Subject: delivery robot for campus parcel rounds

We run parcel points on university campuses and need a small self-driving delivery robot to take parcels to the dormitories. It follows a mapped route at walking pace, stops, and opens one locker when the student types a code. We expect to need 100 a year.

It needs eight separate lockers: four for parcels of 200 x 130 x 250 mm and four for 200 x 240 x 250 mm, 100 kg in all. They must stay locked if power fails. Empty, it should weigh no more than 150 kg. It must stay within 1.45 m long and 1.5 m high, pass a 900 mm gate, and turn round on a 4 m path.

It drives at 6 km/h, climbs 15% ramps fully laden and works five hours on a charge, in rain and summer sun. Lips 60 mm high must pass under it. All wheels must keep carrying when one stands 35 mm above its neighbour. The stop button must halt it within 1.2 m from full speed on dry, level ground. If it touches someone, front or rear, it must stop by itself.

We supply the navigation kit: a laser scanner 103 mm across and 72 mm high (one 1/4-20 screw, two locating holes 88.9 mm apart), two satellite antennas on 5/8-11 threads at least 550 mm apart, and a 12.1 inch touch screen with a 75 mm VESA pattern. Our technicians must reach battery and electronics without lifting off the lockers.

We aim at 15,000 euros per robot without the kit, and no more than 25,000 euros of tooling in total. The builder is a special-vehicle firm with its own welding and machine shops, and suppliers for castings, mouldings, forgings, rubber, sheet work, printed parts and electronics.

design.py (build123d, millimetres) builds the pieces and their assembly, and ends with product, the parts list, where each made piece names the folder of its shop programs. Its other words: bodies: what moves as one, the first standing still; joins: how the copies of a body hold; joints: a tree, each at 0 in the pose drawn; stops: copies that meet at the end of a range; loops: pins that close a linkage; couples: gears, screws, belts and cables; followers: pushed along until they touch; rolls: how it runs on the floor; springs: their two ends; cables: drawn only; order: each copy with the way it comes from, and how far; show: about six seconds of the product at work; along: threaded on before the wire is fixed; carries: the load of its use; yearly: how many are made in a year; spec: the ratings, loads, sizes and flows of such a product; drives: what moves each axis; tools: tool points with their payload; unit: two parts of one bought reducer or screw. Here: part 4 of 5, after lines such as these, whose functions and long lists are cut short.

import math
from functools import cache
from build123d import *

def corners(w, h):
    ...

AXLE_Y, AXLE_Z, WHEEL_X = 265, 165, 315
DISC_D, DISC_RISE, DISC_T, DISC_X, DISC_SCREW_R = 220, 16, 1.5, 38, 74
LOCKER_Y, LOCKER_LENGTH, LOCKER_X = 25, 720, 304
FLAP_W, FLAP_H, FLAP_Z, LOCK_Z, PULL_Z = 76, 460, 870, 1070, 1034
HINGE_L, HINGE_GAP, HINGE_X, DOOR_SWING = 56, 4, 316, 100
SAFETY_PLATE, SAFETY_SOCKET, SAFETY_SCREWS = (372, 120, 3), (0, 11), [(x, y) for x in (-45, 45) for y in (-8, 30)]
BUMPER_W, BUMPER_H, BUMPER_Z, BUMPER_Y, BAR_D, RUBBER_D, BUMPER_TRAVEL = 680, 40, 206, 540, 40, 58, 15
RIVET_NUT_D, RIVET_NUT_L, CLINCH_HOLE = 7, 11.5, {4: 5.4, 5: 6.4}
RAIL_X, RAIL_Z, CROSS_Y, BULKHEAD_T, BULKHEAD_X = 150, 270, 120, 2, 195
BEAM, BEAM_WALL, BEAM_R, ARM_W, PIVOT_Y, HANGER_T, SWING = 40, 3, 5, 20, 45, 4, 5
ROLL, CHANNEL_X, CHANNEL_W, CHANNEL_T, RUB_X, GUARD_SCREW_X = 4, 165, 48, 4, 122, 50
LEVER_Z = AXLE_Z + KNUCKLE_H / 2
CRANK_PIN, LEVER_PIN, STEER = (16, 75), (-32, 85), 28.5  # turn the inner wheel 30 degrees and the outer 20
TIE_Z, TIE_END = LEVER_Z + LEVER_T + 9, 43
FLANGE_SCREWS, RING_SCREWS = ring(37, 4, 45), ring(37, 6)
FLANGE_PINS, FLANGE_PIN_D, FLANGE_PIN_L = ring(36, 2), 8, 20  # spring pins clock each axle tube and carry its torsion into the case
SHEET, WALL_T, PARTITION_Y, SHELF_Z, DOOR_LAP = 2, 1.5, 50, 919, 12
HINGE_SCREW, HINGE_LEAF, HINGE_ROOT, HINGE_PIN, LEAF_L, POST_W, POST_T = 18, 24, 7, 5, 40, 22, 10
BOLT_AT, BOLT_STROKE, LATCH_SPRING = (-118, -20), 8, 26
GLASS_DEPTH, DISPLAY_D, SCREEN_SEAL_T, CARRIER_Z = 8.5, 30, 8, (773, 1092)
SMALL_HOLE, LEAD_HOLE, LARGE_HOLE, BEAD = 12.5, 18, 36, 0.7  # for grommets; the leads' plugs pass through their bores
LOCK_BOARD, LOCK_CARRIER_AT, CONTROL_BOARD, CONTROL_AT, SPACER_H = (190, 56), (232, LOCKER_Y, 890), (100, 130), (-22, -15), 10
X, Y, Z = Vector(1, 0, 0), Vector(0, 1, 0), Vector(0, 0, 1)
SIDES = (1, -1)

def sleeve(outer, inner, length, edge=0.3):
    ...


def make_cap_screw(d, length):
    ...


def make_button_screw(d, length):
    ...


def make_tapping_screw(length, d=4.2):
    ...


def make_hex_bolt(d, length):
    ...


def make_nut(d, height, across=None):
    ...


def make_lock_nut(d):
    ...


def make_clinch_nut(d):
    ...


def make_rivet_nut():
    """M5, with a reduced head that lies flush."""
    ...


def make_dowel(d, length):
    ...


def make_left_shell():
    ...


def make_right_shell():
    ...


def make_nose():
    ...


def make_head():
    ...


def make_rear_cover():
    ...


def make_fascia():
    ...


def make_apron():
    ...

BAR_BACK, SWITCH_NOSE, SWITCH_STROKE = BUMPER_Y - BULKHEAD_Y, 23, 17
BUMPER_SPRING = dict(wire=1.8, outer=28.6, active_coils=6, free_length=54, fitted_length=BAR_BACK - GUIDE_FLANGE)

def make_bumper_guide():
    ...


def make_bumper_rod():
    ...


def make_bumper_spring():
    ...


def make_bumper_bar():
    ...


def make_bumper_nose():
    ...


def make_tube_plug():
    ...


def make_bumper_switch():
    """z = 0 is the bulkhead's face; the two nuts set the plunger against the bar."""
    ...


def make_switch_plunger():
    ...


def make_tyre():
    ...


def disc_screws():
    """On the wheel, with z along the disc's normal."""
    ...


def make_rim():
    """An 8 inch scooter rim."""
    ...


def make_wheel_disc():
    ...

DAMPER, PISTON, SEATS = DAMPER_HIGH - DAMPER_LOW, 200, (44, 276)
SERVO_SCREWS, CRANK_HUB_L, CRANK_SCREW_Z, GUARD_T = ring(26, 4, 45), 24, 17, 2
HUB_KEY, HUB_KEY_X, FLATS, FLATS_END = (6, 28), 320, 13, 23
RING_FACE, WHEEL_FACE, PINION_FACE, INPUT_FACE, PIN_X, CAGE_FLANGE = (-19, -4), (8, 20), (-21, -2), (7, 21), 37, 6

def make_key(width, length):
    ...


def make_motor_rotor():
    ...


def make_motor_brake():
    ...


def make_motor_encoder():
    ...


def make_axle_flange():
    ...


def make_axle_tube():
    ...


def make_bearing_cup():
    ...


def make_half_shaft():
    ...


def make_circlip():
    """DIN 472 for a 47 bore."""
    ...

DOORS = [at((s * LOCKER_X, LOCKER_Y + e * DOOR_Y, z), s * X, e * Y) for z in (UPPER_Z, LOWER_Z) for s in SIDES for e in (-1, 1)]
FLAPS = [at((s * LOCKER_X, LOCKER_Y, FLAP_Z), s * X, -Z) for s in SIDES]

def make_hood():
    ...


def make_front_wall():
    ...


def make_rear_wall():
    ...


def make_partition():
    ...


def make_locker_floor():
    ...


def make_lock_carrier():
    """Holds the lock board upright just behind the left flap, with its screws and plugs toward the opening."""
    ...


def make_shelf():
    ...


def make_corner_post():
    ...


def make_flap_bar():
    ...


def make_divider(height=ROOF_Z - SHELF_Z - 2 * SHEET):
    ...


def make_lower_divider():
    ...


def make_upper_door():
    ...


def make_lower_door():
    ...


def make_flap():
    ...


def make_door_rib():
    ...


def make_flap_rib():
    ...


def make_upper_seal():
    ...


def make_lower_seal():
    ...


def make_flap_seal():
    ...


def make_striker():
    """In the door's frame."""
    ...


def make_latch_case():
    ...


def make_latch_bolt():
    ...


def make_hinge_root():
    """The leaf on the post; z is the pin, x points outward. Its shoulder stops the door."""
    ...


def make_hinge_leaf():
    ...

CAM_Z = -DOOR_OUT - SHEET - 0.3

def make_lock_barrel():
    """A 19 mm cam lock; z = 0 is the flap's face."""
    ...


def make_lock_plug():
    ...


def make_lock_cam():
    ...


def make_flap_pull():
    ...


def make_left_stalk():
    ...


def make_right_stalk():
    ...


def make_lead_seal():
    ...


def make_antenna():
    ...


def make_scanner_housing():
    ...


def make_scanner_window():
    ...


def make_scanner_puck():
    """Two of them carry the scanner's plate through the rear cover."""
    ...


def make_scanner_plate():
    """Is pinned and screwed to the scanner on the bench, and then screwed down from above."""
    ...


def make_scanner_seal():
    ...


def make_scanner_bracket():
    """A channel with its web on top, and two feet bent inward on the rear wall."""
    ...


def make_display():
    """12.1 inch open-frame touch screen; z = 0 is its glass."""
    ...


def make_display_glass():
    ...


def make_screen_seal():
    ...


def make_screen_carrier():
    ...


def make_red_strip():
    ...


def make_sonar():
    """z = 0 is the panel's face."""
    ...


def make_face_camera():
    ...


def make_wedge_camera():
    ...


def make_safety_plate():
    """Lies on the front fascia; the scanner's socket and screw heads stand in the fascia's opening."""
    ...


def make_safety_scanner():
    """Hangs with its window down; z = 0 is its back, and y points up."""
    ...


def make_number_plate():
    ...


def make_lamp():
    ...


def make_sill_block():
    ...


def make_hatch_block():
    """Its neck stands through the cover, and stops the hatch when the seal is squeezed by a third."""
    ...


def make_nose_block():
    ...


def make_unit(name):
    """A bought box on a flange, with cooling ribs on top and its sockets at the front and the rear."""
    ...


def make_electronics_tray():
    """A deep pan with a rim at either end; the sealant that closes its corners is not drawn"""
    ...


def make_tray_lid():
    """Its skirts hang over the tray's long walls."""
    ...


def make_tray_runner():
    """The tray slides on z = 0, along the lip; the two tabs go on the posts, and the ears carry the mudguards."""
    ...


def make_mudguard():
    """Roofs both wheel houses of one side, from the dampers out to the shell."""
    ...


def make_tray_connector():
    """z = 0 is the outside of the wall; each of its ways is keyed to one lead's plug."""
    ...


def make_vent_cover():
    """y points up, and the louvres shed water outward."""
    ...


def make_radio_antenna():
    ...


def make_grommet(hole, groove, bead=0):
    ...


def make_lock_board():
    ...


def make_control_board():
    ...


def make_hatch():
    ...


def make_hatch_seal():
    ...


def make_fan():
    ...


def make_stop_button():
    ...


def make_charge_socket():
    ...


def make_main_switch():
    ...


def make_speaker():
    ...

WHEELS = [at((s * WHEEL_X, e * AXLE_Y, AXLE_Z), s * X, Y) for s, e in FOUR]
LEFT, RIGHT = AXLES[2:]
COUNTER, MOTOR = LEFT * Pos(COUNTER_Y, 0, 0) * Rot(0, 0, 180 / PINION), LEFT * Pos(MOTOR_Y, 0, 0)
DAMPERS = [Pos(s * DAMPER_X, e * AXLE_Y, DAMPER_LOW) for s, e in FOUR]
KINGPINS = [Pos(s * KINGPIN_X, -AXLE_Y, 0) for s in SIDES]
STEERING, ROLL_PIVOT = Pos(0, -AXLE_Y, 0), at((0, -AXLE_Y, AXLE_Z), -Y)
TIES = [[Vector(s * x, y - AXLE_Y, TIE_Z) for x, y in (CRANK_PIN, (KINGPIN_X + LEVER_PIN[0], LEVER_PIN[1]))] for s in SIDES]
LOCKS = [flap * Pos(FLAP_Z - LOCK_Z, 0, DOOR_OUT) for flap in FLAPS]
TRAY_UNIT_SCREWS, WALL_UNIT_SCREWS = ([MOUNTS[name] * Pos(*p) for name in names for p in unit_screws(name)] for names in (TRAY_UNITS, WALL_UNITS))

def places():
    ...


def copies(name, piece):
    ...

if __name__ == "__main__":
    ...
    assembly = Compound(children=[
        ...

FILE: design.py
        *copies("Motor rotor", make_motor_rotor()),  # Motor rotor
        *copies("Motor brake", make_motor_brake()),  # Motor brake
        *copies("Motor encoder", make_motor_encoder()),  # Motor encoder
        *copies("Motor screw", make_cap_screw(5, 20)),  # Motor screw
        *copies("Axle flange", make_axle_flange()),  # Axle flange
        *copies("Axle tube", make_axle_tube()),  # Axle tube
        *copies("Bearing cup", make_bearing_cup()),  # Bearing cup
        *copies("Flange screw", make_cap_screw(6, 20)),  # Flange screw
        *copies("Flange pin", sleeve(FLANGE_PIN_D + 0.04, 5, FLANGE_PIN_L, 0.6)),  # Flange pin
        *copies("Half shaft", make_half_shaft()),  # Half shaft
        *copies("Circlip", make_circlip()),  # Circlip
        *copies("Hub key", make_key(*HUB_KEY)),  # Hub key
        *copies("Tyre", make_tyre()),  # Tyre
        *copies("Rim", make_rim()),  # Rim
        *copies("Wheel disc", make_wheel_disc()),  # Wheel disc
        *copies("Wheel bolt", make_hex_bolt(10, 20)),  # Wheel bolt
        *copies("Disc screw", make_button_screw(4, 10)),  # Disc screw
        *copies("Bumper guide", make_bumper_guide()),  # Bumper guide
        *copies("Bumper rod", make_bumper_rod()),  # Bumper rod
        *copies("Bumper spring", make_bumper_spring()),  # Bumper spring
        *copies("Bumper bar", make_bumper_bar()),  # Bumper bar
        *copies("Bumper nose", make_bumper_nose()),  # Bumper nose
        *copies("Tube plug", make_tube_plug()),  # Tube plug
        *copies("Bumper pin", sleeve(8.04, 5, BUMPER_H, 0.6)),  # Bumper pin
        *copies("Bumper switch", make_bumper_switch()),  # Bumper switch
        *copies("Switch plunger", make_switch_plunger()),  # Switch plunger
        *copies("Switch nut", make_nut(12, 6)),  # Switch nut
        *copies("Apron", make_apron()),  # Apron
        *copies("Apron screw", make_button_screw(5, 16)),  # Apron screw
        *copies("Fascia", make_fascia()),  # Fascia
        *copies("Fascia screw", make_button_screw(5, 20)),  # Fascia screw
        *copies("Safety plate", make_safety_plate()),  # Safety plate
        *copies("Safety scanner", make_safety_scanner()),  # Safety scanner
        *copies("Safety screw", make_button_screw(5, 10)),  # Safety screw
        *copies("Number plate", make_number_plate()),  # Number plate
        *copies("Front lamp", make_lamp()),  # Front lamp
        *copies("Rear lamp", make_lamp()),  # Rear lamp
        *copies("Nose", make_nose()),  # Nose
        *copies("Nose block", make_nose_block()),  # Nose block
        *copies("Nose screw", make_tapping_screw(13)),  # Nose screw
        *copies("Lip screw", make_tapping_screw(13)),  # Lip screw

        *copies("Left shell", make_left_shell()),  # Left shell
        *copies("Right shell", make_right_shell()),  # Right shell
        *copies("Sill block", make_sill_block()),  # Sill block
        *copies("Sill screw", make_tapping_screw(13)),  # Sill screw
        *copies("Rivet nut", make_rivet_nut()),  # Rivet nut
        *copies("Shell screw", make_button_screw(5, 16)),  # Shell screw
        *copies("Sonar", make_sonar()),  # Sonar
        *copies("Electronics tray", make_electronics_tray()),  # Electronics tray
        *copies("Tray screw", make_button_screw(5, 10)),  # Tray screw
        *copies("Tray nut", make_clinch_nut(5)),  # Tray nut
        *copies("Tray runner", make_tray_runner()),  # Tray runner
        *copies("Runner screw", make_button_screw(5, 16)),  # Runner screw
        *copies("Runner nut", make_clinch_nut(5)),  # Runner nut
        *copies("Mudguard", make_mudguard()),  # Mudguard
        *copies("Mudguard screw", make_button_screw(5, 10)),  # Mudguard screw
        *copies("Tray lid", make_tray_lid()),  # Tray lid
        *copies("Lid screw", make_button_screw(4, 8)),  # Lid screw
        *copies("Lid nut", make_clinch_nut(4)),  # Lid nut
        *copies("Tray connector", make_tray_connector()),  # Tray connector
        *copies("Vent cover", make_vent_cover()),  # Vent cover
        *copies("Computer", make_unit("Computer")),  # Computer
        *copies("Receiver", make_unit("Receiver")),  # Receiver
        *copies("Router", make_unit("Router")),  # Router
        *copies("Sonar controller", make_unit("Sonar controller")),  # Sonar controller
        *copies("Steering amplifier", make_unit("Steering amplifier")),  # Steering amplifier
        *copies("Drive amplifier", make_unit("Drive amplifier")),  # Drive amplifier
        *copies("Converter 24 V", make_unit("Converter 24 V")),  # Converter 24 V
        *copies("Converter 12 V", make_unit("Converter 12 V")),  # Converter 12 V
        *copies("Contactor", make_unit("Contactor")),  # Contactor
        *copies("Fuse", make_unit("Fuse")),  # Fuse
        *copies("Terminal block", make_unit("Terminal block")),  # Terminal block
        *copies("Precharge unit", make_unit("Precharge unit")),  # Precharge unit
        *copies("Breaker block", make_unit("Breaker block")),  # Breaker block
        *copies("Charge diode", make_unit("Charge diode")),  # Charge diode
        *copies("Unit screw", make_button_screw(4, 8)),  # Unit screw
        *copies("Unit nut", make_clinch_nut(4)),  # Unit nut
        *copies("Standoff", sleeve(4.2, 3, SPACER_H, 0.1)),  # Standoff
        *copies("Board screw", make_button_screw(3, 6)),  # Board screw
        *copies("Control board", make_control_board()),  # Control board
        *copies("Lock board", make_lock_board()),  # Lock board
        *copies("Large grommet", make_grommet(LARGE_HOLE, SHEET, BEAD)),  # Large grommet
        *copies("Small grommet", make_grommet(LEAD_HOLE, WALL_T)),  # Small grommet
        *copies("Lamp grommet", make_grommet(SMALL_HOLE, BULKHEAD_T, BEAD)),  # Lamp grommet
        *copies("Hood", make_hood()),  # Hood
        *copies("Locker floor", make_locker_floor()),  # Locker floor
        *copies("Front wall", make_front_wall()),  # Front wall
        *copies("Rear wall", make_rear_wall()),  # Rear wall
        *copies("Partition", make_partition()),  # Partition
        *copies("Shelf", make_shelf()),  # Shelf
        *copies("Divider", make_divider()),  # Divider
        *copies("Lower divider", make_lower_divider()),  # Lower divider
        *copies("Lock carrier", make_lock_carrier()),  # Lock carrier
        *copies("Corner post", make_corner_post()),  # Corner post
        *copies("Flap bar", make_flap_bar()),  # Flap bar
        *copies("Hood nut", make_clinch_nut(4)),  # Hood nut
        *copies("Latch nut", make_clinch_nut(4)),  # Latch nut
        *copies("Speaker nut", make_clinch_nut(4)),  # Speaker nut
        *copies("Wall nut", make_clinch_nut(5)),  # Wall nut
        *copies("Deck bolt", make_button_screw(8, 45)),  # Deck bolt
        *copies("Deck nut", make_lock_nut(8)),  # Deck nut
        *copies("Upper door", make_upper_door()),  # Upper door
        *copies("Lower door", make_lower_door()),  # Lower door
        *copies("Upper seal", make_upper_seal()),  # Upper seal
        *copies("Lower seal", make_lower_seal()),  # Lower seal
        *copies("Flap seal", make_flap_seal()),  # Flap seal
        *copies("Door rib", make_door_rib()),  # Door rib
        *copies("Flap rib", make_flap_rib()),  # Flap rib
        *copies("Striker", make_striker()),  # Striker
        *copies("Striker screw", make_button_screw(4, 8)),  # Striker screw
        *copies("Latch case", make_latch_case()),  # Latch case
        *copies("Latch bolt", make_latch_bolt()),  # Latch bolt
        *copies("Latch spring", sleeve(7, 5.8, LATCH_SPRING)),  # Latch spring
        *copies("Latch screw", make_button_screw(4, 6)),  # Latch screw
        *copies("Hinge root", make_hinge_root()),  # Hinge root
        *copies("Hinge leaf", make_hinge_leaf()),  # Hinge leaf
        *copies("Root screw", make_button_screw(5, 20)),  # Root screw
        *copies("Leaf screw", make_button_screw(4, 12)),  # Leaf screw
        *copies("Flap", make_flap()),  # Flap
        *copies("Lock barrel", make_lock_barrel()),  # Lock barrel
        *copies("Lock plug", make_lock_plug()),  # Lock plug
        *copies("Lock cam", make_lock_cam()),  # Lock cam
        *copies("Barrel nut", make_nut(19, 3, 22)),  # Barrel nut
        *copies("Cam screw", make_button_screw(4, 8)),  # Cam screw
        *copies("Flap pull", make_flap_pull()),  # Flap pull
        *copies("Pull screw", make_button_screw(4, 12)),  # Pull screw
        *copies("Left stalk", make_left_stalk()),  # Left stalk
        *copies("Right stalk", make_right_stalk()),  # Right stalk
        *copies("Stalk screw", make_tapping_screw(16)),  # Stalk screw
        *copies("Antenna", make_antenna()),  # Antenna
        *copies("Antenna stud", sleeve(15.875, 10, 28)),  # Antenna stud
        *copies("Lead seal", make_lead_seal()),  # Lead seal
        *copies("Radio antenna", make_radio_antenna()),  # Radio antenna
        *copies("Head", make_head()),  # Head
        *copies("Rear cover", make_rear_cover()),  # Rear cover
        *copies("Cover screw", make_button_screw(4, 10)),  # Cover screw
        *copies("Red strip", make_red_strip()),  # Red strip
        *copies("Display", make_display()),  # Display
        *copies("Display glass", make_display_glass()),  # Display glass
        *copies("Screen seal", make_screen_seal()),  # Screen seal
        *copies("Screen carrier", make_screen_carrier()),  # Screen carrier
        *copies("Display screw", make_button_screw(4, 10)),  # Display screw
        *copies("Wall screw", make_button_screw(5, 8)),  # Wall screw
        *copies("Speaker", make_speaker()),  # Speaker
        *copies("Speaker screw", make_button_screw(4, 8)),  # Speaker screw
        *copies("Face camera", make_face_camera()),  # Face camera
        *copies("Wedge camera", make_wedge_camera()),  # Wedge camera
        *copies("Scanner housing", make_scanner_housing()),  # Scanner housing
        *copies("Scanner window", make_scanner_window()),  # Scanner window
        *copies("Scanner puck", make_scanner_puck()),  # Scanner puck
        *copies("Scanner screw", make_cap_screw(6.35, 12.7)),  # Scanner screw
        *copies("Scanner bracket", make_scanner_bracket()),  # Scanner bracket
        *copies("Bracket nut", make_clinch_nut(5)),  # Bracket nut
        *copies("Scanner plate", make_scanner_plate()),  # Scanner plate
        *copies("Scanner dowel", make_dowel(4, 10)),  # Scanner dowel
        *copies("Scanner seal", make_scanner_seal()),  # Scanner seal
        *copies("Plate screw", make_button_screw(5, 25)),  # Plate screw
        *copies("Hatch", make_hatch()),  # Hatch
        *copies("Hatch seal", make_hatch_seal()),  # Hatch seal
        *copies("Hatch block", make_hatch_block()),  # Hatch block
        *copies("Hatch screw", make_tapping_screw(16)),  # Hatch screw
        *copies("Fan", make_fan()),  # Fan
        *copies("Fan screw", make_tapping_screw(13, 4.8)),  # Fan screw
        *copies("Charge socket", make_charge_socket()),  # Charge socket
        *copies("Main switch", make_main_switch()),  # Main switch
        *copies("Stop button", make_stop_button()),  # Stop button
        *copies("Ring nut", make_nut(22, 5, 27)),  # Ring nut
    ])


# ---------------------------------------------------------------- the product
def thread(d, pitch, start, end, male=False):
    return {"male": male, "d": d, "pitch": pitch, "from": list(start), "to": list(end)}


def unit(name, grams, finish="zinc steel", **more):
    return {"bought": name, "grams": grams, "finish": finish, **more}


COILOVER = "coil-over damper 320 mm, 40 mm stroke, with spherical eyes, preload collar, rubber buffers and a progressive spring of 10 to 30 N/mm"
SERVO = "servo gear motor 48 V 100 W with planetary reducer 100:1 and absolute encoder"
DIFFERENTIAL = "bevel differential gearbox insert, case-hardened, 100 N m continuous, 200 N m peak, for 17 mm shafts"
DRIVE_MOTOR = "brushless servo motor 48 V 750 W 3000 rpm, 80 flange, shaft bored for a plug-in pinion, with 24 V 2.4 N m spring brake, Hall sensors and 1024-line encoder"
LATCH = "solenoid bolt latch 12 V 2 A pulsed, locked without power, with return spring and state switch"
HINGE = "cast stainless offset spring hinge 56 mm with riveted 5 mm pin, 100 degree stop and blind threads"
SCREEN = "touch screen 12.1 inch 12 V 12 W, VESA 75"
SWITCH = "sealed plunger switch M12 x 1 with return spring, normally closed, 24 V 2 A, opens after 2.5 mm, 17 mm stroke"
SCANNER = "16-beam laser scanner 12 V 8 W"
PANEL_THREAD = thread(22, 1.5, (0, 0, 0), (0, 0, -12), True)

MADE = {
    ("mild steel S235", "#202022 paint"): [
        "Rail", "Cross tube", "Post", "Deck bearer", "Crush tube", "Deck rail", "Hanger", "Damper lug", "Bulkhead", "Sill stay", "Battery tray", "Battery strap",
        "Gusset", "Guide sleeve", "Swing arm", "Cradle arm", "Arm eye", "Axle channel", "Front beam", "Beam eye",
        "Beam sleeve", "Servo bracket", "Axle flange", "Axle tube", "Bearing cup"],
    ("structural steel S355", "#202022 paint"): ["Yoke"],  # as S355MC, which bends at a radius of one thickness
    ("structural steel S355", "zinc steel"): ["Crank", "Crank hub"],
    ("foam", "black rubber"): ["Battery pad", "Upper seal", "Lower seal", "Flap seal", "Screen seal", "Hatch seal", "Scanner seal"],
    ("steel C45", "zinc steel"): ["Knuckle", "Tie rod", "Axle washer"],
    ("case-hardening steel 16MnCr5", "blackened steel"): [
        "Kingpin", "Ring gear", "Countershaft", "Counter gear", "Motor pinion"],
    ("mild steel S235", "zinc steel"): [
        "Steering lever", "Inner spacer", "Outer spacer", "Gear spacer"],
    ("aluminium 6061-T6", "aluminium"): ["Front hub", "Left case", "Right case", "Scanner puck", "Scanner plate", "Door rib", "Flap rib"],
    ("aluminium 7075-T6", "aluminium"): ["Rear hub"],
    ("alloy steel 42CrMo4", "blackened steel"): ["Half shaft"],
    ("aluminium 3003-H14", "#d4d6da paint"): ["Wheel disc"],
    ("acetal (POM)", "black plastic"): ["Bumper guide", "Rubbing pad"],
    ("stainless steel 303", "stainless steel"): ["Bumper rod"],
    ("stainless steel 304", "stainless steel"): ["Bumper spring", "Striker"],
    ("aluminium 6061-T6", "#f2f2f0 paint"): ["Corner post", "Flap bar"],
    ("aluminium 6063-T6", "#2c2d30 paint"): ["Bumper bar"],
    ("foam", "#3f4146 rubber"): ["Bumper nose"],
    ("aluminium 5052-H32", "#262524 paint"): [
        "Apron", "Steering guard", "Mudguard", "Battery gate", "Upper door", "Lower door", "Flap", "Hatch", "Safety plate"],
    ("ABS", "#16171a paint"): ["Fascia", "Head", "Rear cover"],
    ("aluminium 5052-H32", "#c9cbc8 paint"): ["Number plate"],
    ("ABS", "#e8202e paint"): ["Nose", "Left shell", "Right shell"],
    ("PA12", "grey plastic"): ["Nose block", "Sill block", "Hatch block"],
    ("aluminium 5052-H32", "aluminium"): ["Electronics tray", "Tray lid", "Tray runner", "Screen carrier", "Scanner bracket"],
    ("FR4", "green"): ["Control board", "Lock board"],  # their protective lacquer is left out
    ("aluminium 5052-H32", "#f2f2f0 paint"): [
        "Hood", "Locker floor", "Front wall", "Rear wall", "Partition", "Shelf", "Divider", "Lower divider", "Lock carrier"],
    ("PA12", "#f2f2f0 paint"): ["Left stalk", "Right stalk"],
    ("acrylic", "#c4162a plastic"): ["Red strip"],
}
# Machine screws without a lock nut are set with thread-locking compound, which is not drawn
STANDARD = {
    "Battery bolt": "ISO7380 M5x16", "Pivot bolt": "ISO4017 M10x50", "Roll bolt": "ISO4017 M10x70", "Roll nut": "ISO7040 M10", "Damper bolt": "ISO4017 M8x35",
    "Kingpin washer": "ISO7089 M12", "Kingpin nut": "ISO7040 M12", "Lever screw": "ISO4762 M6x20", "Servo screw": "ISO4762 M5x12",
    "Servo bolt": "ISO4017 M8x20", "Lever dowel": "ISO2338 6x16", "Crank screw": "ISO4026 M5x8", "Tie nut": "ISO4035 M10",
    "Ball washer": "ISO7089 M10", "Ball bolt": "ISO4017 M10x40", "Ball nut": "ISO7040 M10", "Wheel bearing inner": "BEARING 6204",
    "Wheel bearing outer": "BEARING 6204", "Axle nut": "ISO7040 M12", "Case dowel": "ISO2338 6x16",
    "Case screw": "ISO4762 M5x50", "Ring screw": "ISO4762 M6x25", "Cage bearing inner": "BEARING 6005",
    "Cage bearing outer": "BEARING 6005", "Counter bearing inner": "BEARING 6002", "Counter bearing outer": "BEARING 6002",
    "Motor screw": "ISO4762 M5x20", "Flange screw": "ISO4762 M6x20", "Wheel bolt": "ISO4017 M10x20", "Disc screw": "ISO7380 M4x10",
    **dict.fromkeys(("Guard screw", "Tray screw", "Mudguard screw", "Safety screw"), "ISO7380 M5x10"), "Switch nut": "ISO4035 M12x1", "Apron screw": "ISO7380 M5x16",
    **dict.fromkeys(("Nose screw", "Lip screw", "Sill screw"), "TAPPING 4.2x13"), "Runner screw": "ISO7380 M5x16", "Lid screw": "ISO7380 M4x8",
    "Unit screw": "ISO7380 M4x8", "Standoff": "STANDOFF M3x10", "Board screw": "ISO7380 M3x6",
    **dict.fromkeys(("Hood nut", "Latch nut", "Speaker nut", "Unit nut", "Lid nut"), "CLINCH M4"),
    **dict.fromkeys(("Wall nut", "Guard nut", "Tray nut", "Runner nut", "Bracket nut"), "CLINCH M5"),
    "Root screw": "ISO7380 M5x20", "Deck bolt": "ISO7380 M8x45", "Deck nut": "ISO7040 M8", "Latch screw": "ISO7380 M4x6",
    "Leaf screw": "ISO7380 M4x12", "Striker screw": "ISO7380 M4x8", "Cam screw": "ISO7380 M4x8", "Pull screw": "ISO7380 M4x12", "Stalk screw": "TAPPING 4.2x16",
    "Display screw": "ISO7380 M4x10", "Wall screw": "ISO7380 M5x8", "Speaker screw": "ISO7380 M4x8",
    "Scanner dowel": "ISO2338 4x10", "Plate screw": "ISO7380 M5x25", "Hatch screw": "TAPPING 4.2x16", "Fan screw": "TAPPING 4.8x13"}
BOUGHT = {
    "Battery": unit("sealed lithium battery pack 48 V 30 Ah with protection board, short-circuit cut-off and thermistor", 13000, "black plastic"),
    "Pivot bush": unit("suspension pivot bush 10 x 20 x 28", 25, "blackened steel"),
    "Pivot sleeve": unit("suspension pivot bush 10 x 20 x 28", 20),
    "Roll bush": unit("suspension pivot bush 10 x 20 x 46", 50, "blackened steel"),
    "Roll sleeve": unit("suspension pivot bush 10 x 20 x 46", 28),
    "Pivot shim": unit("shim washer DIN 988 10 x 16 x 1", 1),
    "Pivot nut": unit("weld nut DIN 929 M10", 11, material="mild steel S235", threads=[thread(10, 1.5, (0, 0, 0), (0, 0, 8))]),
    "Damper body": unit(COILOVER, 380, "black paint"),
    "Damper rod": unit(COILOVER, 200, "chrome"),
    "Damper spring": unit(COILOVER, 420, "#c0281e paint"),
    "Damper sleeve": unit(COILOVER, 10),
    "Damper nut": unit("weld nut DIN 929 M8", 6, material="mild steel S235", threads=[thread(8, 1.25, (0, 0, 0), (0, 0, 6.5))]),
    "Kingpin bush": unit("bronze bush 16 x 20 x 15", 14, "bronze", material="phosphor bronze"),
    "Thrust washer": unit("bronze thrust washer 16 x 30 x 2", 8, "bronze", material="phosphor bronze"),
    "Kingpin shim": unit("shim washer DIN 988 16 x 22 x 1", 1.4),
    "Servo case": unit(SERVO, 1800, "black paint", threads=[thread(5, 0.8, (x, y, 0), (x, y, 10)) for x, y in SERVO_SCREWS]),
    "Servo shaft": unit(SERVO, 85),
    "Rod end": unit("rod end SI10 M10", 58, threads=[thread(10, 1.5, (TIE_END, 0, 0), (TIE_END - 20, 0, 0))]),
    "Rod end ball": unit("rod end SI10 M10", 16, "chrome"),
    "Left-hand end": unit("rod end SIL10 M10 left-hand", 58, threads=[thread(10, 1.5, (TIE_END, 0, 0), (TIE_END - 20, 0, 0))]),
    "Left-hand ball": unit("rod end SIL10 M10 left-hand", 16, "chrome"),
    "Left-hand nut": unit("thin nut DIN 439 M10 left-hand", 5, threads=[thread(10, 1.5, (0, 0, 0), (0, 0, 5))]),
    "Breather": unit("gearbox breather plug M8", 9, "brass", threads=[thread(8, 1.25, (0, 0, 0), (0, 0, -8), True)]),
    "Differential cage": unit(DIFFERENTIAL, 900, "blackened steel", threads=[thread(6, 1, (x, y, RING_FACE[1]), (x, y, CAGE_FLANGE)) for x, y in RING_SCREWS]),
    "Side gear": unit(DIFFERENTIAL, 80),
    "Shaft seal": unit("radial shaft seal DIN 3760 17 x 30 x 7", 6, "black rubber", material="rubber NBR"),
    "Gear key": unit("key DIN 6885 A 5 x 5 x 14", 3),
    "Pinion pin": unit("spring pin ISO 8752 3 x 18", 1, "blackened steel"),
    "Motor stator": unit(DRIVE_MOTOR, 1900, "aluminium"),
    "Motor rotor": unit(DRIVE_MOTOR, 850),
    "Motor brake": unit(DRIVE_MOTOR, 700, "black paint"),
    "Motor encoder": unit(DRIVE_MOTOR, 120, "black plastic"),
    "Flange pin": unit("spring pin ISO 8752 8 x 20", 5, "blackened steel"),
    "Circlip": unit("circlip DIN 472 47 x 1.75", 7, "blackened steel", material="spring steel", flexible=True),
    "Hub key": unit("key DIN 6885 A 6 x 6 x 28", 7),
    "Tyre": unit("pneumatic scooter tyre 330 x 90 for an 8 inch rim", 1600, "#2b2b2d rubber", material="rubber NR"),
    "Rim": unit("8 inch alloy scooter rim with valve", 1150, "aluminium", threads=[thread(4, 0.7, *[(p * Pos(0, 0, -DISC_T - z)).position for z in (0, 12)]) for p in disc_screws()]),
    "Tube plug": unit("plug for 40 x 40 tube", 7, "black plastic", material="LDPE"),
    "Bumper pin": unit("spring pin ISO 8752 8 x 40", 9, "blackened steel"),
    "Bumper switch": unit(SWITCH, 35, "nickel", threads=[thread(12, 1, (0, 0, SWITCH_NOSE), (0, 0, -28), True)]),
    "Switch plunger": unit(SWITCH, 5, "stainless steel"),
    "Fascia screw": {"bought": "ISO7380 M5x20", "finish": "blackened steel"},
    "Safety scanner": unit("safety-rated outdoor laser scanner 24 V 12 W, 4 m protective field, two safe outputs", 1500, "#e8b81c paint",
                           threads=[thread(5, 0.8, (*p, 0), (*p, 9)) for p in SAFETY_SCREWS]),
    "Shell screw": {"bought": "ISO7380 M5x16", "finish": "stainless steel"},
    "Cover screw": {"bought": "ISO7380 M4x10", "finish": "stainless steel"},
    "Front lamp": unit("LED lamp bar 24 V 6 W, white", 60, "#d8d9d4 plastic"),
    "Rear lamp": unit("LED lamp bar 24 V 2 W, red", 60, "#a01818 plastic"),
    "Sonar": unit("ultrasonic parking sensor 12 V, clips into a 22 hole", 9, "#e4e4e6 plastic", material="ABS"),
    "Computer": unit("fanless computer 24 V 90 W with CAN, Ethernet and camera inputs", 2300, "#30343a paint"),
    "Receiver": unit("two-antenna satellite receiver with inertial unit 12 V 4 W", 420, "#2f5d9a paint"),
    "Router": unit("cellular router with Ethernet switch 12 V 6 W", 320, "#30343a paint"),
    "Sonar controller": unit("controller for eight parking sensors 12 V 2 W, CAN", 110, "black plastic"),
    "Steering amplifier": unit("servo amplifier 48 V 5 A, 15 A peak, CAN", 280, "black paint"),
    "Drive amplifier": unit("servo amplifier 48 V 20 A, 30 A peak, CAN, with forward and reverse limit inputs and a safe speed limit on two inputs", 650, "black paint"),
    "Converter 24 V": unit("DC converter 48 V to 24 V 10 A", 300, "aluminium"),
    "Converter 12 V": unit("DC converter 48 V to 12 V 15 A", 300, "aluminium"),
    "Contactor": unit("two-pole contactor 48 V 100 A with mirror contact, coil 24 V 5 W", 350, "black plastic"),
    "Fuse": unit("fuse 58 V 50 A in its sealed holder", 70, "black plastic"),
    "Terminal block": unit("sealed fused distribution block 58 V 100 A", 200, "grey plastic"),
    "Precharge unit": unit("precharge relay with two 47 ohm resistors, 58 V, coil 24 V 1 W", 70, "black plastic"),
    "Breaker block": unit("eight-way self-resetting electronic fuse 12 V, 1 to 4 A a way", 120, "grey plastic"),
    "Charge diode": unit("potted blocking diode 100 V 30 A", 70, "black plastic"),
    "Tray connector": unit("sealed bulkhead connector with 20 keyed ways for power, signal and coaxial plugs, 58 V 40 A", 180, "black plastic"),
    "Vent cover": unit("self-adhesive louvred filter cover 92 mm, IP54", 30, "black plastic", material="ABS"),
    "Radio antenna": unit("self-adhesive cellular antenna", 15, "black plastic"),
    "Lead seal": unit("split cable grommet for a 3 mm lead in an 11 hole", 1, "black rubber", material="rubber EPDM"),
    "Large grommet": unit("cable grommet for a 36 hole in 2 mm sheet", 2, "black rubber", material="rubber EPDM"),
    "Lamp grommet": unit("cable grommet for a 12.5 hole in 2 mm sheet", 0.6, "black rubber", material="rubber EPDM"),
    "Rivet nut": unit("blind rivet nut M5, knurled, reduced head", 1.5, threads=[thread(5, 0.8, (0, 0, -5), (0, 0, -RIVET_NUT_L))]),
    "Small grommet": unit("push-in cable grommet for an 18 hole", 0.6, "black rubber", material="rubber EPDM"),
    "Latch case": unit(LATCH, 125),
    "Latch bolt": unit(LATCH, 25, "chrome"),
    "Latch spring": unit(LATCH, 1, "stainless steel", material="stainless spring steel 301"),
    "Hinge root": unit(HINGE, 125, "#1b1b1d paint", material="stainless steel 316",
                       threads=[thread(5, 0.8, *[(LOCKER_X - HINGE_X + x, -HINGE_ROOT, s * HINGE_SCREW) for x in (0, 9)]) for s in SIDES]),
    "Hinge leaf": unit(HINGE, 100, "#1b1b1d paint", material="stainless steel 316",
                       threads=[thread(4, 0.7, (-3, HINGE_LEAF, s * HINGE_SCREW), (2.2, HINGE_LEAF, s * HINGE_SCREW)) for s in SIDES]),
    "Lock barrel": unit("cam lock 19 mm", 25, "chrome", threads=[thread(19, 1, (0, 0, 0), (0, 0, -10.8), True)]),
    "Lock plug": unit("cam lock 19 mm", 15, "chrome", threads=[thread(4, 0.7, (0, 0, CAM_Z - 1.9), (0, 0, CAM_Z + 7))]),
    "Lock cam": unit("straight cam 26 mm for a 7 mm square", 7),
    "Barrel nut": unit("nut M19 x 1", 3, threads=[thread(19, 1, (0, 0, 0), (0, 0, 3))]),
    "Flap pull": unit("knob 22 mm with M4 bush", 6, "black plastic", threads=[thread(4, 0.7, (0, 0, 0), (0, 0, 8))]),
    "Antenna": unit("survey antenna for satellite positioning, 5/8-11 mount, TNC socket", 380, "#f4f4f4 plastic", threads=[thread(15.875, 2.309, (0, 0, 0), (0, 0, 15))]),
    "Antenna stud": unit("hollow stud 5/8-11 x 28", 25, "brass", material="brass C360", threads=[thread(15.875, 2.309, (0, 0, 14), (0, 0, 28), True)]),
    "Display": unit(SCREEN, 1250, "black paint", threads=[thread(4, 0.7, (u, v, -DISPLAY_D), (u, v, 9 - DISPLAY_D)) for u, v in corners(75, 75)]),
    "Display glass": unit(SCREEN, 260, "#d3dcec plastic"),
    "Speaker": unit("weatherproof active speaker, USB 5 V 3 W", 220, "black plastic"),
    "Face camera": unit("USB camera 5 V with a 22 mm barrel", 30, "#101012 plastic"),
    "Wedge camera": unit("surface-mount time-of-flight depth camera 12 V", 55, "#101012 plastic"),
    "Scanner housing": unit(SCANNER, 760, "aluminium", threads=[thread(6.35, 1.27, (0, 0, 0), (0, 0, 9))]),
    "Scanner window": unit(SCANNER, 70, "#16305e plastic"),
    "Scanner screw": unit("socket cap screw 1/4-20 x 1/2 inch", 5, threads=[thread(6.35, 1.27, (0, 0, 0), (0, 0, -12.7), True)]),
    "Fan": unit("filtered fan 80 mm 12 V 2 W", 85, "black plastic"),
    "Charge socket": unit("charge socket 58 V 15 A with cap and interlock switch", 45, "black plastic", threads=[PANEL_THREAD]),
    "Main switch": unit("battery isolator switch 58 V 100 A", 110, "#c0281e plastic", threads=[PANEL_THREAD]),
    "Stop button": unit("emergency stop button 22 mm, normally closed, direct opening, 24 V 3 A", 55, "#d01818 plastic", threads=[PANEL_THREAD]),
    "Ring nut": unit("ring nut M22 x 1.5", 4, "black plastic", threads=[thread(22, 1.5, (0, 0, 0), (0, 0, 5))]),
}


def named(name, *numbers):
    """Names of a piece's copies: those with the given numbers, or all."""
    return [f"{name}-{k}" for k in numbers or range(1, len(places()[name]) + 1)]


def several(names, *numbers):
    return [copy for name in names.split(", ") for copy in named(name, *numbers)]


def span(k, count):
    """The numbers of the k-th set of so many copies."""
    return range((k - 1) * count + 1, k * count + 1)


def frame_of(copy):
    name, _, k = copy.rpartition("-")
    return Plane(places()[name][int(k) - 1])


def vector(v):
    return [round(c, 5) + 0.0 for c in Vector(v)]


def leaf(k):
    return f"Upper door-{k}" if k <= 4 else f"Lower door-{k - 4}" if k <= 8 else f"Flap-{k - 8}"


def seal(k):
    return leaf(k).replace("door", "seal")


CORNERS = dict(enumerate(("front left", "front right", "rear left", "rear right"), 1))
HANDS, BUMPERS, DOOR_NUMBERS = {1: "left", 2: "right"}, {1: "front bumper", 2: "rear bumper"}, range(1, 9)
ARM_PARTS, EYE_PARTS, BALL_PARTS = "Arm eye, Pivot bush", "Damper sleeve, Damper bolt, Damper nut", "Ball washer, Ball bolt, Ball nut"


def wheel_parts(k):
    return several("Tyre, Rim, Wheel disc", k) + named("Wheel bolt", *span(k, 4)) + named("Disc screw", *span(k, 2))


BODIES = {
    "frame": named("Rail"),
    "front cradle": several(ARM_PARTS, 1, 2) + named("Pivot shim", 9, 10) + several(
        "Cradle arm, Axle channel, Rubbing pad, Roll sleeve, Roll bolt, Roll nut, Steering guard, Guard screw, Guard nut"),
    "front axle": several(EYE_PARTS, 1, 2) + named("Damper lug", *span(1, 4)) + several(
        "Front beam, Beam eye, Roll bush, Beam sleeve, Yoke, Kingpin, Kingpin washer, Kingpin nut, Kingpin shim, Thrust washer, Servo bracket, Servo case, Servo screw, Servo bolt"),
    "rear axle": several(f"{ARM_PARTS}, {EYE_PARTS}", 3, 4) + named("Damper lug", *span(2, 4)) + named("Wheel bearing outer", 5, 6, 7, 8) + several(
        "Swing arm, Left case, Right case, Case dowel, Case screw, Breather, Cage bearing outer, Counter bearing outer, Shaft seal, Motor stator, "
        "Motor brake, Motor encoder, Motor screw, Axle flange, Axle tube, Bearing cup, Flange screw, Flange pin, Circlip, Outer spacer"),
    "crank": several("Crank, Crank hub, Crank screw, Servo shaft, Left-hand ball") + several(BALL_PARTS, 1, 3),
    "differential": several("Differential cage, Ring gear, Ring screw, Cage bearing inner"),
    "countershaft": several("Countershaft, Counter gear, Gear spacer, Gear key, Counter bearing inner"),
    "rotor": several("Motor rotor, Motor pinion, Pinion pin"),
}
for k, hand in HANDS.items():
    BODIES[f"{hand} knuckle"] = (several("Knuckle, Steering lever, Inner spacer, Axle washer, Axle nut, Rod end ball", k) + named("Kingpin bush", k, k + 2)
                                 + several("Lever screw, Lever dowel, Wheel bearing inner", *span(k, 2)) + several(BALL_PARTS, 2 * k))
    BODIES[f"{hand} tie rod"] = several("Tie rod, Rod end, Tie nut, Left-hand end, Left-hand nut", k)
    BODIES[f"front {hand} wheel"] = wheel_parts(k) + named("Front hub", k) + named("Wheel bearing outer", *span(k, 2))
    BODIES[f"rear {hand} wheel"] = (wheel_parts(k + 2) + several("Rear hub, Half shaft, Hub key, Side gear", k)
                                    + several("Inner spacer, Axle washer, Axle nut", k + 2) + named("Wheel bearing inner", *span(k + 2, 2)))
    BODIES[f"{hand} flap"] = several("Flap, Flap rib, Flap seal, Lock barrel, Barrel nut, Flap pull, Pull screw", k) + named("Hinge leaf", k + 8) + named("Leaf screw", *span(k + 8, 2))
    BODIES[f"{hand} lock"] = several("Lock plug, Lock cam, Cam screw", k)
    BODIES[BUMPERS[k]] = several("Bumper bar, Bumper nose", k) + several("Bumper rod, Bumper pin, Tube plug", *span(k, 2))
    BODIES[f"{BUMPERS[k]} switch"] = named("Switch plunger", k)
for k, corner in CORNERS.items():
    BODIES[f"{corner} damper"] = several("Damper body, Damper spring", k)
    BODIES[f"{corner} damper rod"] = named("Damper rod", k)
for k in DOOR_NUMBERS:
    BODIES[f"door {k}"] = [leaf(k), seal(k), *several("Door rib, Striker, Hinge leaf", k), *several("Leaf screw, Striker screw", *span(k, 2))]
    BODIES[f"latch {k}"] = named("Latch bolt", k)


def joint(name, kind, on, point, axis, moves=None, **more):
    return {"name": name, "type": kind, "on": on, "moves": moves or name, "at": vector(point), "axis": vector(axis), **more}


def stop(name, value, a, b):
    return {"joint": name, "at": value, "between": [a, b]}


JOINTS = [
    joint("front swing", "hinge", "frame", (0, -PIVOT_Y, AXLE_Z), -X, "front cradle", range=[-SWING, SWING]),
    joint("front roll", "hinge", "front cradle", ROLL_PIVOT.position, Y, "front axle", range=[-ROLL, ROLL]),
    joint("rear swing", "hinge", "frame", (0, PIVOT_Y, AXLE_Z), X, "rear axle", range=[-SWING, SWING]),
    joint("steer", "hinge", "front axle", (0, -AXLE_Y, LEVER_Z), Z, "crank", range=[-STEER, STEER]),
    joint("differential", "hinge", "rear axle", LEFT.position, X),
    joint("countershaft", "hinge", "rear axle", COUNTER.position, X),
    joint("rotor", "hinge", "rear axle", MOTOR.position, X),
]
LOOPS, STOPS, SPRINGS = [], [stop("front roll", s * ROLL, "Front beam-1", "Axle channel-1") for s in SIDES], []
for k, hand in HANDS.items():
    out, hinge = Vector(0, 2 * k - 3, 0), frame_of(f"Hinge root-{k + 8}")
    JOINTS += [
        joint(f"{hand} kingpin", "hinge", "front axle", KINGPINS[k - 1].position + Z * AXLE_Z, Z, f"{hand} knuckle"),
        joint(f"{hand} tie rod", "hinge", "crank", TIES[k - 1][0], Z),  # both rod ends are balls that work in one plane
        joint(f"front {hand} wheel", "hinge", f"{hand} knuckle", WHEELS[k - 1].position, X),
        joint(f"rear {hand} wheel", "hinge", "rear axle", WHEELS[k + 1].position, X),
        joint(f"{hand} flap", "hinge", "frame", hinge.origin, -hinge.z_dir, range=[0, DOOR_SWING], after={f"{hand} lock": 90}, holds_by=[f"Lock cam-{k}", "Hood-1"]),
        joint(f"{hand} lock", "hinge", f"{hand} flap", LOCKS[k - 1].position, Plane(LOCKS[k - 1]).z_dir, range=[0, 90], holds_by=[f"Lock plug-{k}", f"Lock barrel-{k}"]),
        joint(BUMPERS[k], "slide", "frame", out * BUMPER_Y + Z * BUMPER_Z, -out, range=[0, BUMPER_TRAVEL]),  # its rocking on the pins is left out
        joint(f"{BUMPERS[k]} switch", "slide", "frame", out * BUMPER_Y + Z * BUMPER_Z, -out, range=[-0.5, SWITCH_STROKE - 0.5]),
    ]
    LOOPS.append({"between": [f"{hand} tie rod", f"{hand} knuckle"], "at": vector(TIES[k - 1][1]), "axis": vector(Z)})
    STOPS += [stop(f"{hand} flap", DOOR_SWING, f"Hinge leaf-{k + 8}", f"Hinge root-{k + 8}"),
              stop(BUMPERS[k], 0, f"Bumper rod-{2 * k}", f"Guide sleeve-{2 * k}"), stop(BUMPERS[k], BUMPER_TRAVEL, f"Bumper bar-{k}", f"Bumper guide-{2 * k}"),
              *[stop(f"{BUMPERS[k]} switch", value - 0.5, f"Switch plunger-{k}", f"Bumper switch-{k}") for value in (0, SWITCH_STROKE)],
              *[stop(("front swing", "rear swing")[k - 1], s * SWING, f"Damper rod-{2 * k}", f"Damper body-{2 * k}") for s in SIDES]]
    for copy in named("Bumper spring", *span(k, 2)):
        foot = frame_of(copy).origin
        SPRINGS.append({"copy": copy, "from": ["frame", vector(foot)], "to": [BUMPERS[k], vector(foot + out * BUMPER_SPRING["fitted_length"])]})
for k, corner in CORNERS.items():
    eye, damper = DAMPERS[k - 1].position, f"{corner} damper"
    rocks = corner.startswith("front")
    JOINTS += [joint(damper, "ball" if rocks else "hinge", "frame", eye + Z * DAMPER, Z if rocks else X), joint(f"{damper} rod", "slide", damper, eye, Z)]
    LOOPS.append({"between": [f"{damper} rod", f"{corner.split()[0]} axle"], "at": vector(eye), **({"type": "ball"} if rocks else {"axis": vector(X)})})
    SPRINGS.append({"copy": f"Damper spring-{k}", "from": [damper, vector(eye + Z * SEATS[1])], "to": [f"{damper} rod", vector(eye + Z * SEATS[0])]})
for k in DOOR_NUMBERS:
    hinge = frame_of(f"Hinge root-{k}")
    JOINTS += [joint(f"latch {k}", "slide", "frame", (DOORS[k - 1] * Pos(BOLT_AT[0], 0, BOLT_AT[1])).position, Plane(DOORS[k - 1]).y_dir, range=[0, BOLT_STROKE]),
               joint(f"door {k}", "hinge", "frame", hinge.origin, -hinge.z_dir, range=[0, DOOR_SWING], after={f"latch {k}": BOLT_STROKE},
                     holds_by=[f"Latch bolt-{k}", f"Striker-{k}"])]
    foot = frame_of(f"Latch spring-{k}")
    SPRINGS.append({"copy": f"Latch spring-{k}", "from": [f"latch {k}", vector(foot.origin)], "to": ["frame", vector(foot.offset(LATCH_SPRING).origin)]})
    STOPS += [stop(f"door {k}", DOOR_SWING, f"Hinge leaf-{k}", f"Hinge root-{k}"),
              *[stop(f"latch {k}", value, f"Latch bolt-{k}", f"Latch case-{k}") for value in (0, BOLT_STROKE)]]


def joined(kind, a, b, *pairs):
    """Joins between copies of two pieces: the numbered pairs, or each copy of the first with its share of the second."""
    count, other = len(places()[a]), len(places()[b])
    return [[f"{a}-{i}", f"{b}-{j}", kind] for i, j in pairs or [(k + 1, k * other // count + 1) for k in range(count)]]


def numbered(*partners, start=1):
    return list(enumerate(partners, start))


ON_WALL, IN_TRAY = span(1, len(WALL_UNIT_SCREWS)), range(len(WALL_UNIT_SCREWS) + 1, len(places()["Unit screw"]) + 1)
JOINS = [
    # Frame and axles: MIG fillet welds; the nuts are projection welded
    *joined("weld", "Cross tube", "Rail", (1, 1), (1, 2), (2, 1), (2, 2)), *joined("weld", "Bulkhead", "Rail", (1, 1), (1, 2), (2, 1), (2, 2)),
    *joined("weld", "Crush tube", "Deck bearer"), *joined("weld", "Gusset", "Rail", *numbered(1, 2, 2, 1)), *joined("weld", "Gusset", "Bulkhead"),
    *joined("weld", "Guide sleeve", "Bulkhead"), *joined("weld", "Guide sleeve", "Gusset"),
    *joined("weld", "Post", "Rail", *numbered(1, 2, 1, 2)), *joined("weld", "Post", "Deck bearer"),
    *joined("weld", "Deck bearer", "Deck rail", (1, 1), (1, 2), (2, 1), (2, 2)), *joined("weld", "Hanger", "Rail"),
    *joined("weld", "Sill stay", "Hanger", (1, 1), (2, 3)), *joined("weld", "Cross tube", "Battery strap"),
    *joined("weld", "Rail", "Battery tray"),
    *joined("weld", "Pivot nut", "Hanger", *numbered(2, 4, 2, 4)), *joined("weld", "Damper nut", "Damper lug", *numbered(*range(2, 17, 2))),
    *joined("weld", "Damper lug", "Deck bearer", *numbered(1, 1, 1, 1, 2, 2, 2, 2, start=9)),
    *joined("weld", "Arm eye", "Cradle arm", (1, 1), (2, 2)), *joined("weld", "Cradle arm", "Axle channel"), *joined("weld", "Beam eye", "Front beam"),
    *joined("weld", "Arm eye", "Swing arm", (3, 1), (4, 2)), *joined("weld", "Swing arm", "Axle tube"),
    *joined("weld", "Damper lug", "Front beam", *numbered(1, 1, 1, 1)), *joined("weld", "Damper lug", "Axle tube", *numbered(1, 1, 2, 2, start=5)),
    *joined("weld", "Beam sleeve", "Front beam"), *joined("weld", "Crank hub", "Crank"),
    *joined("weld", "Yoke", "Front beam"), *joined("weld", "Axle flange", "Axle tube"), *joined("weld", "Bearing cup", "Axle tube"),
    # The rivet nuts are upset behind the wall; their bulge is not drawn
    *joined("crimp", "Rivet nut", "Post", *numbered(1, 2, 3, 4)), *joined("crimp", "Rivet nut", "Bulkhead", *numbered(*[1] * 4, *[2] * 4, *[1] * 4, start=5)),
    *joined("crimp", "Rivet nut", "Deck rail", *numbered(*[1] * 4, *[2] * 4, start=17)), *joined("crimp", "Rivet nut", "Rail", *numbered(1, 1, start=25)),
    # Locker carcass: TIG stitch welds; the sealant in its seams and in the laps of the covers is not drawn
    *[pair for name in ("Front wall", "Rear wall", "Partition") for other in ("Locker floor", "Hood") for pair in joined("weld", name, other)],
    *[pair for name in ("Shelf", "Divider", "Lower divider")
      for pair in joined("weld", name, "Partition") + joined("weld", name, "Front wall", (1, 1)) + joined("weld", name, "Rear wall", (2, 1))],
    *joined("weld", "Divider", "Shelf"), *joined("weld", "Lower divider", "Shelf"), *joined("weld", "Lower divider", "Locker floor"),
    *joined("weld", "Hood", "Locker floor"), *joined("weld", "Partition", "Lock carrier"),
    *joined("weld", "Corner post", "Hood"), *joined("weld", "Corner post", "Front wall", (1, 1), (2, 1)), *joined("weld", "Corner post", "Rear wall", (3, 1), (4, 1)),
    *joined("weld", "Flap bar", "Partition", (1, 1), (1, 2), (2, 1), (2, 2)),
    # Nuts and standoffs are self-clinching: the sheet flows into their undercut
    *joined("press", "Latch nut", "Partition", *numbered(*(1, 1, 2, 2) * 4)), *joined("press", "Speaker nut", "Front wall"),
    *[[f"Unit nut-{k}", sheet, "press"] for sheet, numbers in (("Rear wall-1", ON_WALL), ("Electronics tray-1", IN_TRAY)) for k in numbers],
    *joined("press", "Tray nut", "Electronics tray"), *joined("press", "Lid nut", "Electronics tray"), *joined("press", "Runner nut", "Tray runner"),
    *joined("press", "Guard nut", "Axle channel"), *joined("press", "Bracket nut", "Scanner bracket"),
    *joined("press", "Hood nut", "Hood"), *joined("press", "Wall nut", "Front wall", *numbered(1, 1, 1, 1)),
    *joined("press", "Wall nut", "Rear wall", *numbered(1, 1, 1, 1, start=5)),
    *joined("press", "Standoff", "Electronics tray", *numbered(1, 1, 1, 1)), *joined("press", "Standoff", "Lock carrier", *numbered(1, 1, 1, 1, start=5)),
    *joined("press", "Roll bush", "Beam eye"), *joined("press", "Rubbing pad", "Axle channel"), *joined("press", "Bumper guide", "Guide sleeve"),
    *joined("press", "Lever dowel", "Knuckle"), *joined("press", "Scanner dowel", "Scanner plate"),
    # Aluminium hubs and case halves are warmed to take their bearings
    *joined("press", "Pivot bush", "Arm eye"), *joined("press", "Kingpin bush", "Knuckle", *numbered(1, 2, 1, 2)),
    *joined("press", "Wheel bearing outer", "Front hub", *numbered(1, 1, 2, 2)), *joined("press", "Wheel bearing inner", "Half shaft", *numbered(1, 1, 2, 2, start=5)),
    *joined("press", "Cage bearing inner", "Differential cage"), *joined("press", "Counter bearing inner", "Countershaft"),
    *[pair for name in ("Cage bearing outer", "Counter bearing outer", "Shaft seal")
      for pair in joined("press", name, "Left case", (1, 1)) + joined("press", name, "Right case", (2, 1))],
    *joined("press", "Case dowel", "Left case"), *joined("press", "Pinion pin", "Motor pinion"), *joined("press", "Pinion pin", "Motor rotor"),
    *joined("press", "Flange pin", "Left case", (1, 1), (2, 1)), *joined("press", "Flange pin", "Right case", (3, 1), (4, 1)),
    *joined("press", "Flange pin", "Axle flange"),
    *joined("press", "Tyre", "Rim"),  # the beads are levered over the lip and seated by the air
    *joined("press", "Tube plug", "Bumper bar"), *joined("press", "Bumper pin", "Bumper bar"), *joined("snap", "Circlip", "Bearing cup"),
    *joined("snap", "Sonar", "Left shell", (1, 1), (2, 1)), *joined("snap", "Sonar", "Right shell", (3, 1), (4, 1)),
    *joined("snap", "Sonar", "Head", (5, 1), (6, 1)), *joined("snap", "Sonar", "Rear cover", (7, 1), (8, 1)),
    *joined("snap", "Large grommet", "Locker floor"), *joined("press", "Lead seal", "Left stalk", (1, 1)), *joined("press", "Lead seal", "Right stalk", (2, 1)),
    *joined("snap", "Lamp grommet", "Bulkhead"), *joined("press", "Small grommet", "Front wall", (1, 1), (2, 1)),
    *joined("press", "Small grommet", "Hood", (3, 1), (4, 1)), *joined("press", "Small grommet", "Scanner bracket", (5, 1)),
    *joined("press", "Small grommet", "Partition", *numbered(*(1, 2) * 4, start=6)),
    *[[copy, leaf(k), "glue"] for k in DOOR_NUMBERS for copy in (seal(k), f"Door rib-{k}")], *joined("glue", "Flap seal", "Flap"), *joined("glue", "Flap rib", "Flap"),
    *joined("glue", "Battery pad", "Battery strap"), *joined("glue", "Bumper nose", "Bumper bar"), *joined("glue", "Nose block", "Nose"),
    *joined("glue", "Hatch block", "Rear cover"), *joined("glue", "Hatch seal", "Hatch"), *joined("glue", "Scanner seal", "Scanner plate"),
    *joined("glue", "Vent cover", "Electronics tray"), *joined("glue", "Radio antenna", "Rear cover"),
    *joined("glue", "Sill block", "Left shell", (1, 1), (2, 1)), *joined("glue", "Sill block", "Right shell", (3, 1), (4, 1)),
    *joined("glue", "Number plate", "Fascia", (1, 2)), *joined("glue", "Front lamp", "Fascia"), *joined("glue", "Rear lamp", "Fascia", (1, 2)),
    *joined("glue", "Antenna stud", "Left stalk", (1, 1)), *joined("glue", "Antenna stud", "Right stalk", (2, 1)),
    *joined("glue", "Red strip", "Head"), *joined("glue", "Face camera", "Head"), *joined("glue", "Screen seal", "Display"),
    *joined("glue", "Wedge camera", "Head", (1, 1)), *joined("glue", "Wedge camera", "Rear cover", (2, 1)),
]


def put(copies, way=None, travel=60, **more):
    """One step; the copies come from the given way."""
    copies = [copies] if isinstance(copies, str) else copies
    return [{"put": copies, **({"from": vector(way), "travel": travel} if way is not None else {}), **more}]


def fit(name, *numbers, travel=40, sign=1):
    """Steps for copies that come in along their own z, such as screws: one step for each direction."""
    ways = {}
    for copy in named(name, *numbers):
        ways.setdefault(tuple(vector(frame_of(copy).z_dir * sign)), []).append(copy)
    return [step for way, copies in ways.items() for step in put(copies, way, travel)]


def moves(*steps):
    return [vector(step) for step in steps]


def group(name, *steps):
    return [{"group": name, "steps": [step for some in steps for step in some]}]


def bearing(name, k, way, travel=80):
    return put([f"{name} bearing inner-{k}", f"{name} bearing outer-{k}"], way, travel)


def outward(k):
    return X * SIDES[(k - 1) % 2]


def lug_steps(k):
    way = Z if k <= 4 else -Z
    return group(f"lug {k}", put(f"Damper lug-{2 * k}"), fit("Damper nut", k)) + put(f"@lug {k}", way) + put(f"Damper lug-{2 * k - 1}", way)


def arm_steps(k):
    arm = f"Cradle arm-{k}" if k <= 2 else f"Swing arm-{k - 2}"
    return group(f"arm {k}", put(arm), put(f"Arm eye-{k}", outward(k))) + put(f"@arm {k}", Y if k <= 2 else -Y)

def bush_steps(k):
    return put(several("Pivot bush, Pivot sleeve", k), outward(k), 40)


def front_corner_steps(k):
    out = outward(k)
    return [
        *group(f"knuckle {k}", put(f"Knuckle-{k}"), put(f"Kingpin bush-{k}", -Z), put(f"Kingpin bush-{k + 2}", Z), fit("Lever dowel", *span(k, 2)),
               put(f"Steering lever-{k}", Z), fit("Lever screw", *span(k, 2)), put(f"Thrust washer-{k}", Z)),
        *put(f"@knuckle {k}", out, 80), *put(f"Kingpin shim-{k}", out), *fit("Kingpin", k, travel=100), *fit("Kingpin washer", k), *fit("Kingpin nut", k),
        *group(f"front hub {k}", put(f"Front hub-{k}"), bearing("Wheel", 2 * k - 1, -out), put(f"Inner spacer-{k}", out), bearing("Wheel", 2 * k, out)),
        *put(f"@front hub {k}", out, 90), *fit("Axle washer", k), *fit("Axle nut", k),
        *group(f"tie rod {k}", put(f"Tie rod-{k}"), *[fit(nut, k, sign=-1) + put(several(f"{end}, {ball}", k), -frame_of(f"{end}-{k}").x_dir)
               for nut, end, ball in (("Left-hand nut", "Left-hand end", "Left-hand ball"), ("Tie nut", "Rod end", "Rod end ball"))]),
        *fit("Ball washer", *span(k, 2)), *put(f"@tie rod {k}", Z), *fit("Ball bolt", *span(k, 2), travel=50), *fit("Ball nut", *span(k, 2)),
    ]


def rear_corner_steps(k):
    out = outward(k)
    return [
        *group(f"axle tube {k}", put(f"Axle tube-{k}"), put(f"Axle flange-{k}", -out), put(f"Bearing cup-{k}", out), arm_steps(k + 2), lug_steps(k + 2), bush_steps(k + 2)),
        *fit("Flange pin", *span(k, 2)), *put(f"@axle tube {k}", out), *fit("Flange screw", *span(k, 4), travel=270),
        *group(f"half shaft {k}", put(f"Half shaft-{k}"), bearing("Wheel", 2 * k + 3, out, 130), put(f"Inner spacer-{k + 2}", out, 110),
               put(f"Outer spacer-{k}", out, 110), bearing("Wheel", 2 * k + 4, out)),
        *put(f"@half shaft {k}", out, 310), *put(f"Circlip-{k}", out, 70), *put(f"Hub key-{k}", Y, 20), *put(f"Rear hub-{k}", out, 70),
        *fit("Axle washer", k + 2), *fit("Axle nut", k + 2),
    ]


def partition_steps(k):
    nuts = [n for door in DOOR_NUMBERS[k - 1::2] for n in span(door, 2)]
    return group(f"partition {k}", put(f"Partition-{k}"), fit("Latch nut", *nuts)) + put(f"@partition {k}", Z)


def latch_steps(k):
    frame = Plane(DOORS[k - 1])
    path = moves(frame.x_dir * 40, frame.z_dir * 90)
    return [*put(f"Small grommet-{k + 5}", path=moves(frame.x_dir * -50, frame.z_dir * 90)),
            *put(several("Latch case, Latch bolt, Latch spring", k), path=path), *put(named("Latch screw", *span(k, 2)), path=path)]


def stalk_steps(k):
    way_out = Z * -150, Y * 80, outward(k) * 150
    return [*group(f"stalk {k}", put(f"{HANDS[k].title()} stalk-1"), fit("Antenna stud", k)), *put(f"@stalk {k}", Z),
            *put(named("Stalk screw", *span(k, 2)), path=moves(*way_out)), *fit("Small grommet", k),
            *put(f"Small grommet-{k + 2}", path=moves(frame_of(f"Small grommet-{k + 2}").z_dir * 20, *way_out)), *fit("Lead seal", k)]


def door_steps(k):
    frame = Plane((DOORS + FLAPS)[k - 1])
    out, n = frame.z_dir, k - 8
    hinge = put(several("Hinge root, Hinge leaf", k), out) + fit("Leaf screw", *span(k, 2))
    if k in DOOR_NUMBERS:
        steps = group(f"door {k}", put(leaf(k)), put(f"Door rib-{k}", -out), put(f"Striker-{k}", -out), fit("Striker screw", *span(k, 2)),
                      put(seal(k), -out), hinge)
        steps += put(f"@door {k}", out, aside={f"Latch bolt-{k}": vector(frame.y_dir * BOLT_STROKE)})
    else:
        steps = group(f"flap {n}", put(leaf(k)), put(several("Flap rib, Flap seal", n), -out), put(several("Lock barrel, Lock plug", n), out),
                      fit("Barrel nut", n), put(f"Lock cam-{n}", -out), fit("Cam screw", n), fit("Flap pull", n), fit("Pull screw", n), hinge)
        tip = {"at": vector(frame.from_local_coords((DOOR_LAP - FLAP_H / 2, 0, -SHEET))), "axis": vector(-frame.y_dir), "angle": 1}
        steps += put(f"@flap {n}", path=moves(Z * -9, out * 60), turn=tip)
    # The root's screws are driven from inside while the door is held open; a flap's with a long bit through the opposite opening
    body = BODIES[f"door {k}"] if k in DOOR_NUMBERS else BODIES[f"{HANDS[n]} flap"] + BODIES[f"{HANDS[n]} lock"]
    held_open = {copy: vector(out * 200) for copy in body}
    return steps + put(named("Root screw", *span(k, 2)), path=moves(out * -40, frame.x_dir * -60, out * 120), aside=held_open)


def safety_steps():
    return group("safety scanner", put("Safety plate-1"), put("Safety scanner-1", -Y), fit("Safety screw")) + put("@safety scanner", -Y, 80)


def bumper_steps(k):
    out, two = Y * (2 * k - 3), span(k, 2)
    return [
        *fit("Bumper guide", *two),
        *put(several("Bumper switch, Switch plunger", k), out), *fit("Switch nut", k, k + 2, travel=50),
        *put(f"Lamp grommet-{k}", path=moves(out * -20, Z * 400)),
        *put(f"Fascia-{k}", out, 80), *(safety_steps() if k == 1 else []), *fit("Fascia screw", *span(k, 4)), *put(("Front lamp-1", "Rear lamp-1")[k - 1], out),
        *fit("Bumper rod", *two, travel=100, sign=-1), *fit("Bumper spring", *two, travel=60), *put(f"Bumper bar-{k}", out), *fit("Bumper pin", *two, travel=50, sign=-1),
        *fit("Tube plug", *two), *put(f"Bumper nose-{k}", out),
    ]


def shell_steps(k):
    hand, out = HANDS[k], outward(k)
    return [
        *group(f"{hand} shell", put(f"{hand.title()} shell-1"), put(named("Sill block", *span(k, 2)), -out, 120), fit("Sonar", *span(k, 2))),
        *put(f"@{hand} shell", out, 200), *fit("Shell screw", *span(k, 4)), *fit("Sill screw", *span(k, 2)),
    ]


def wheel_steps(k):
    out = outward(k)
    return [*group(f"wheel {k}", put(f"Rim-{k}"), put(f"Tyre-{k}", out, 100)), *put(f"@wheel {k}", out, 120),
            *fit("Wheel bolt", *span(k, 4)), *put(f"Wheel disc-{k}", out), *fit("Disc screw", *span(k, 2))]


def for_each(steps, numbers):
    return [step for k in numbers for step in steps(k)]


ORDER = [
    # The frame is welded in its jig. Every weldment is coated before anything is screwed or pressed to it
    *put("Rail-1"), *put(named("Cross tube"), -X), *put("Rail-2", -X),
    *for_each(lambda k: group(f"hanger {k}", put(f"Hanger-{2 * k}"), fit("Pivot nut", k, k + 2)) + put(f"@hanger {k}", -Z)
              + put(f"Hanger-{2 * k - 1}", outward(k)) + put(f"Sill stay-{k}", outward(k)), HANDS),
    *put("Battery tray-1", Z), *put("Battery strap-1", Z), *put("Bulkhead-1", -Y), *put("Bulkhead-2", Y), *put(named("Gusset"), -Z, 120), *fit("Guide sleeve"),
    *put(named("Post"), Z), *put(named("Deck bearer"), Z),
    *fit("Crush tube"), *put("Deck rail-1", X), *put("Deck rail-2", -X), *for_each(lug_steps, (5, 6, 7, 8)), *fit("Rivet nut", travel=20),
    *for_each(bumper_steps, BUMPERS), *put("Number plate-1", Y), *put("Apron-1", path=moves(Y * 5, Z * -120)), *fit("Apron screw"),
    # The axles are built on the bench and lifted in
    *group("front axle", put("Front beam-1"), fit("Beam sleeve", travel=50), fit("Beam eye", travel=50), put("Yoke-1", X), put("Yoke-2", -X), for_each(lug_steps, HANDS),
           put(several("Roll bush, Roll sleeve"), -Y),
           group("cradle", put("Axle channel-1"), for_each(arm_steps, HANDS), fit("Guard nut", travel=60), for_each(bush_steps, HANDS),
                 *[put(step["put"], path=moves(Vector(step["from"]) * 12, Z * 60)) for step in fit("Rubbing pad")]),
           put("@cradle", -Z, 90), put(named("Pivot shim", 9, 10), Z), fit("Roll bolt", travel=80), fit("Roll nut"),
           group("servo", put("Servo bracket-1"), put(several("Servo case, Servo shaft"), Z), fit("Servo screw"),
                 group("crank", put("Crank-1"), fit("Crank hub")), put("@crank", -Z), fit("Crank screw")),
           put("@servo", Z), fit("Servo bolt"), for_each(front_corner_steps, HANDS), put("Steering guard-1", Y, 130), fit("Guard screw")),
    *put("@front axle", -Z, 320), *put(named("Pivot shim", *span(1, 4)), -Z), *fit("Pivot bolt", 1, 2, travel=60),
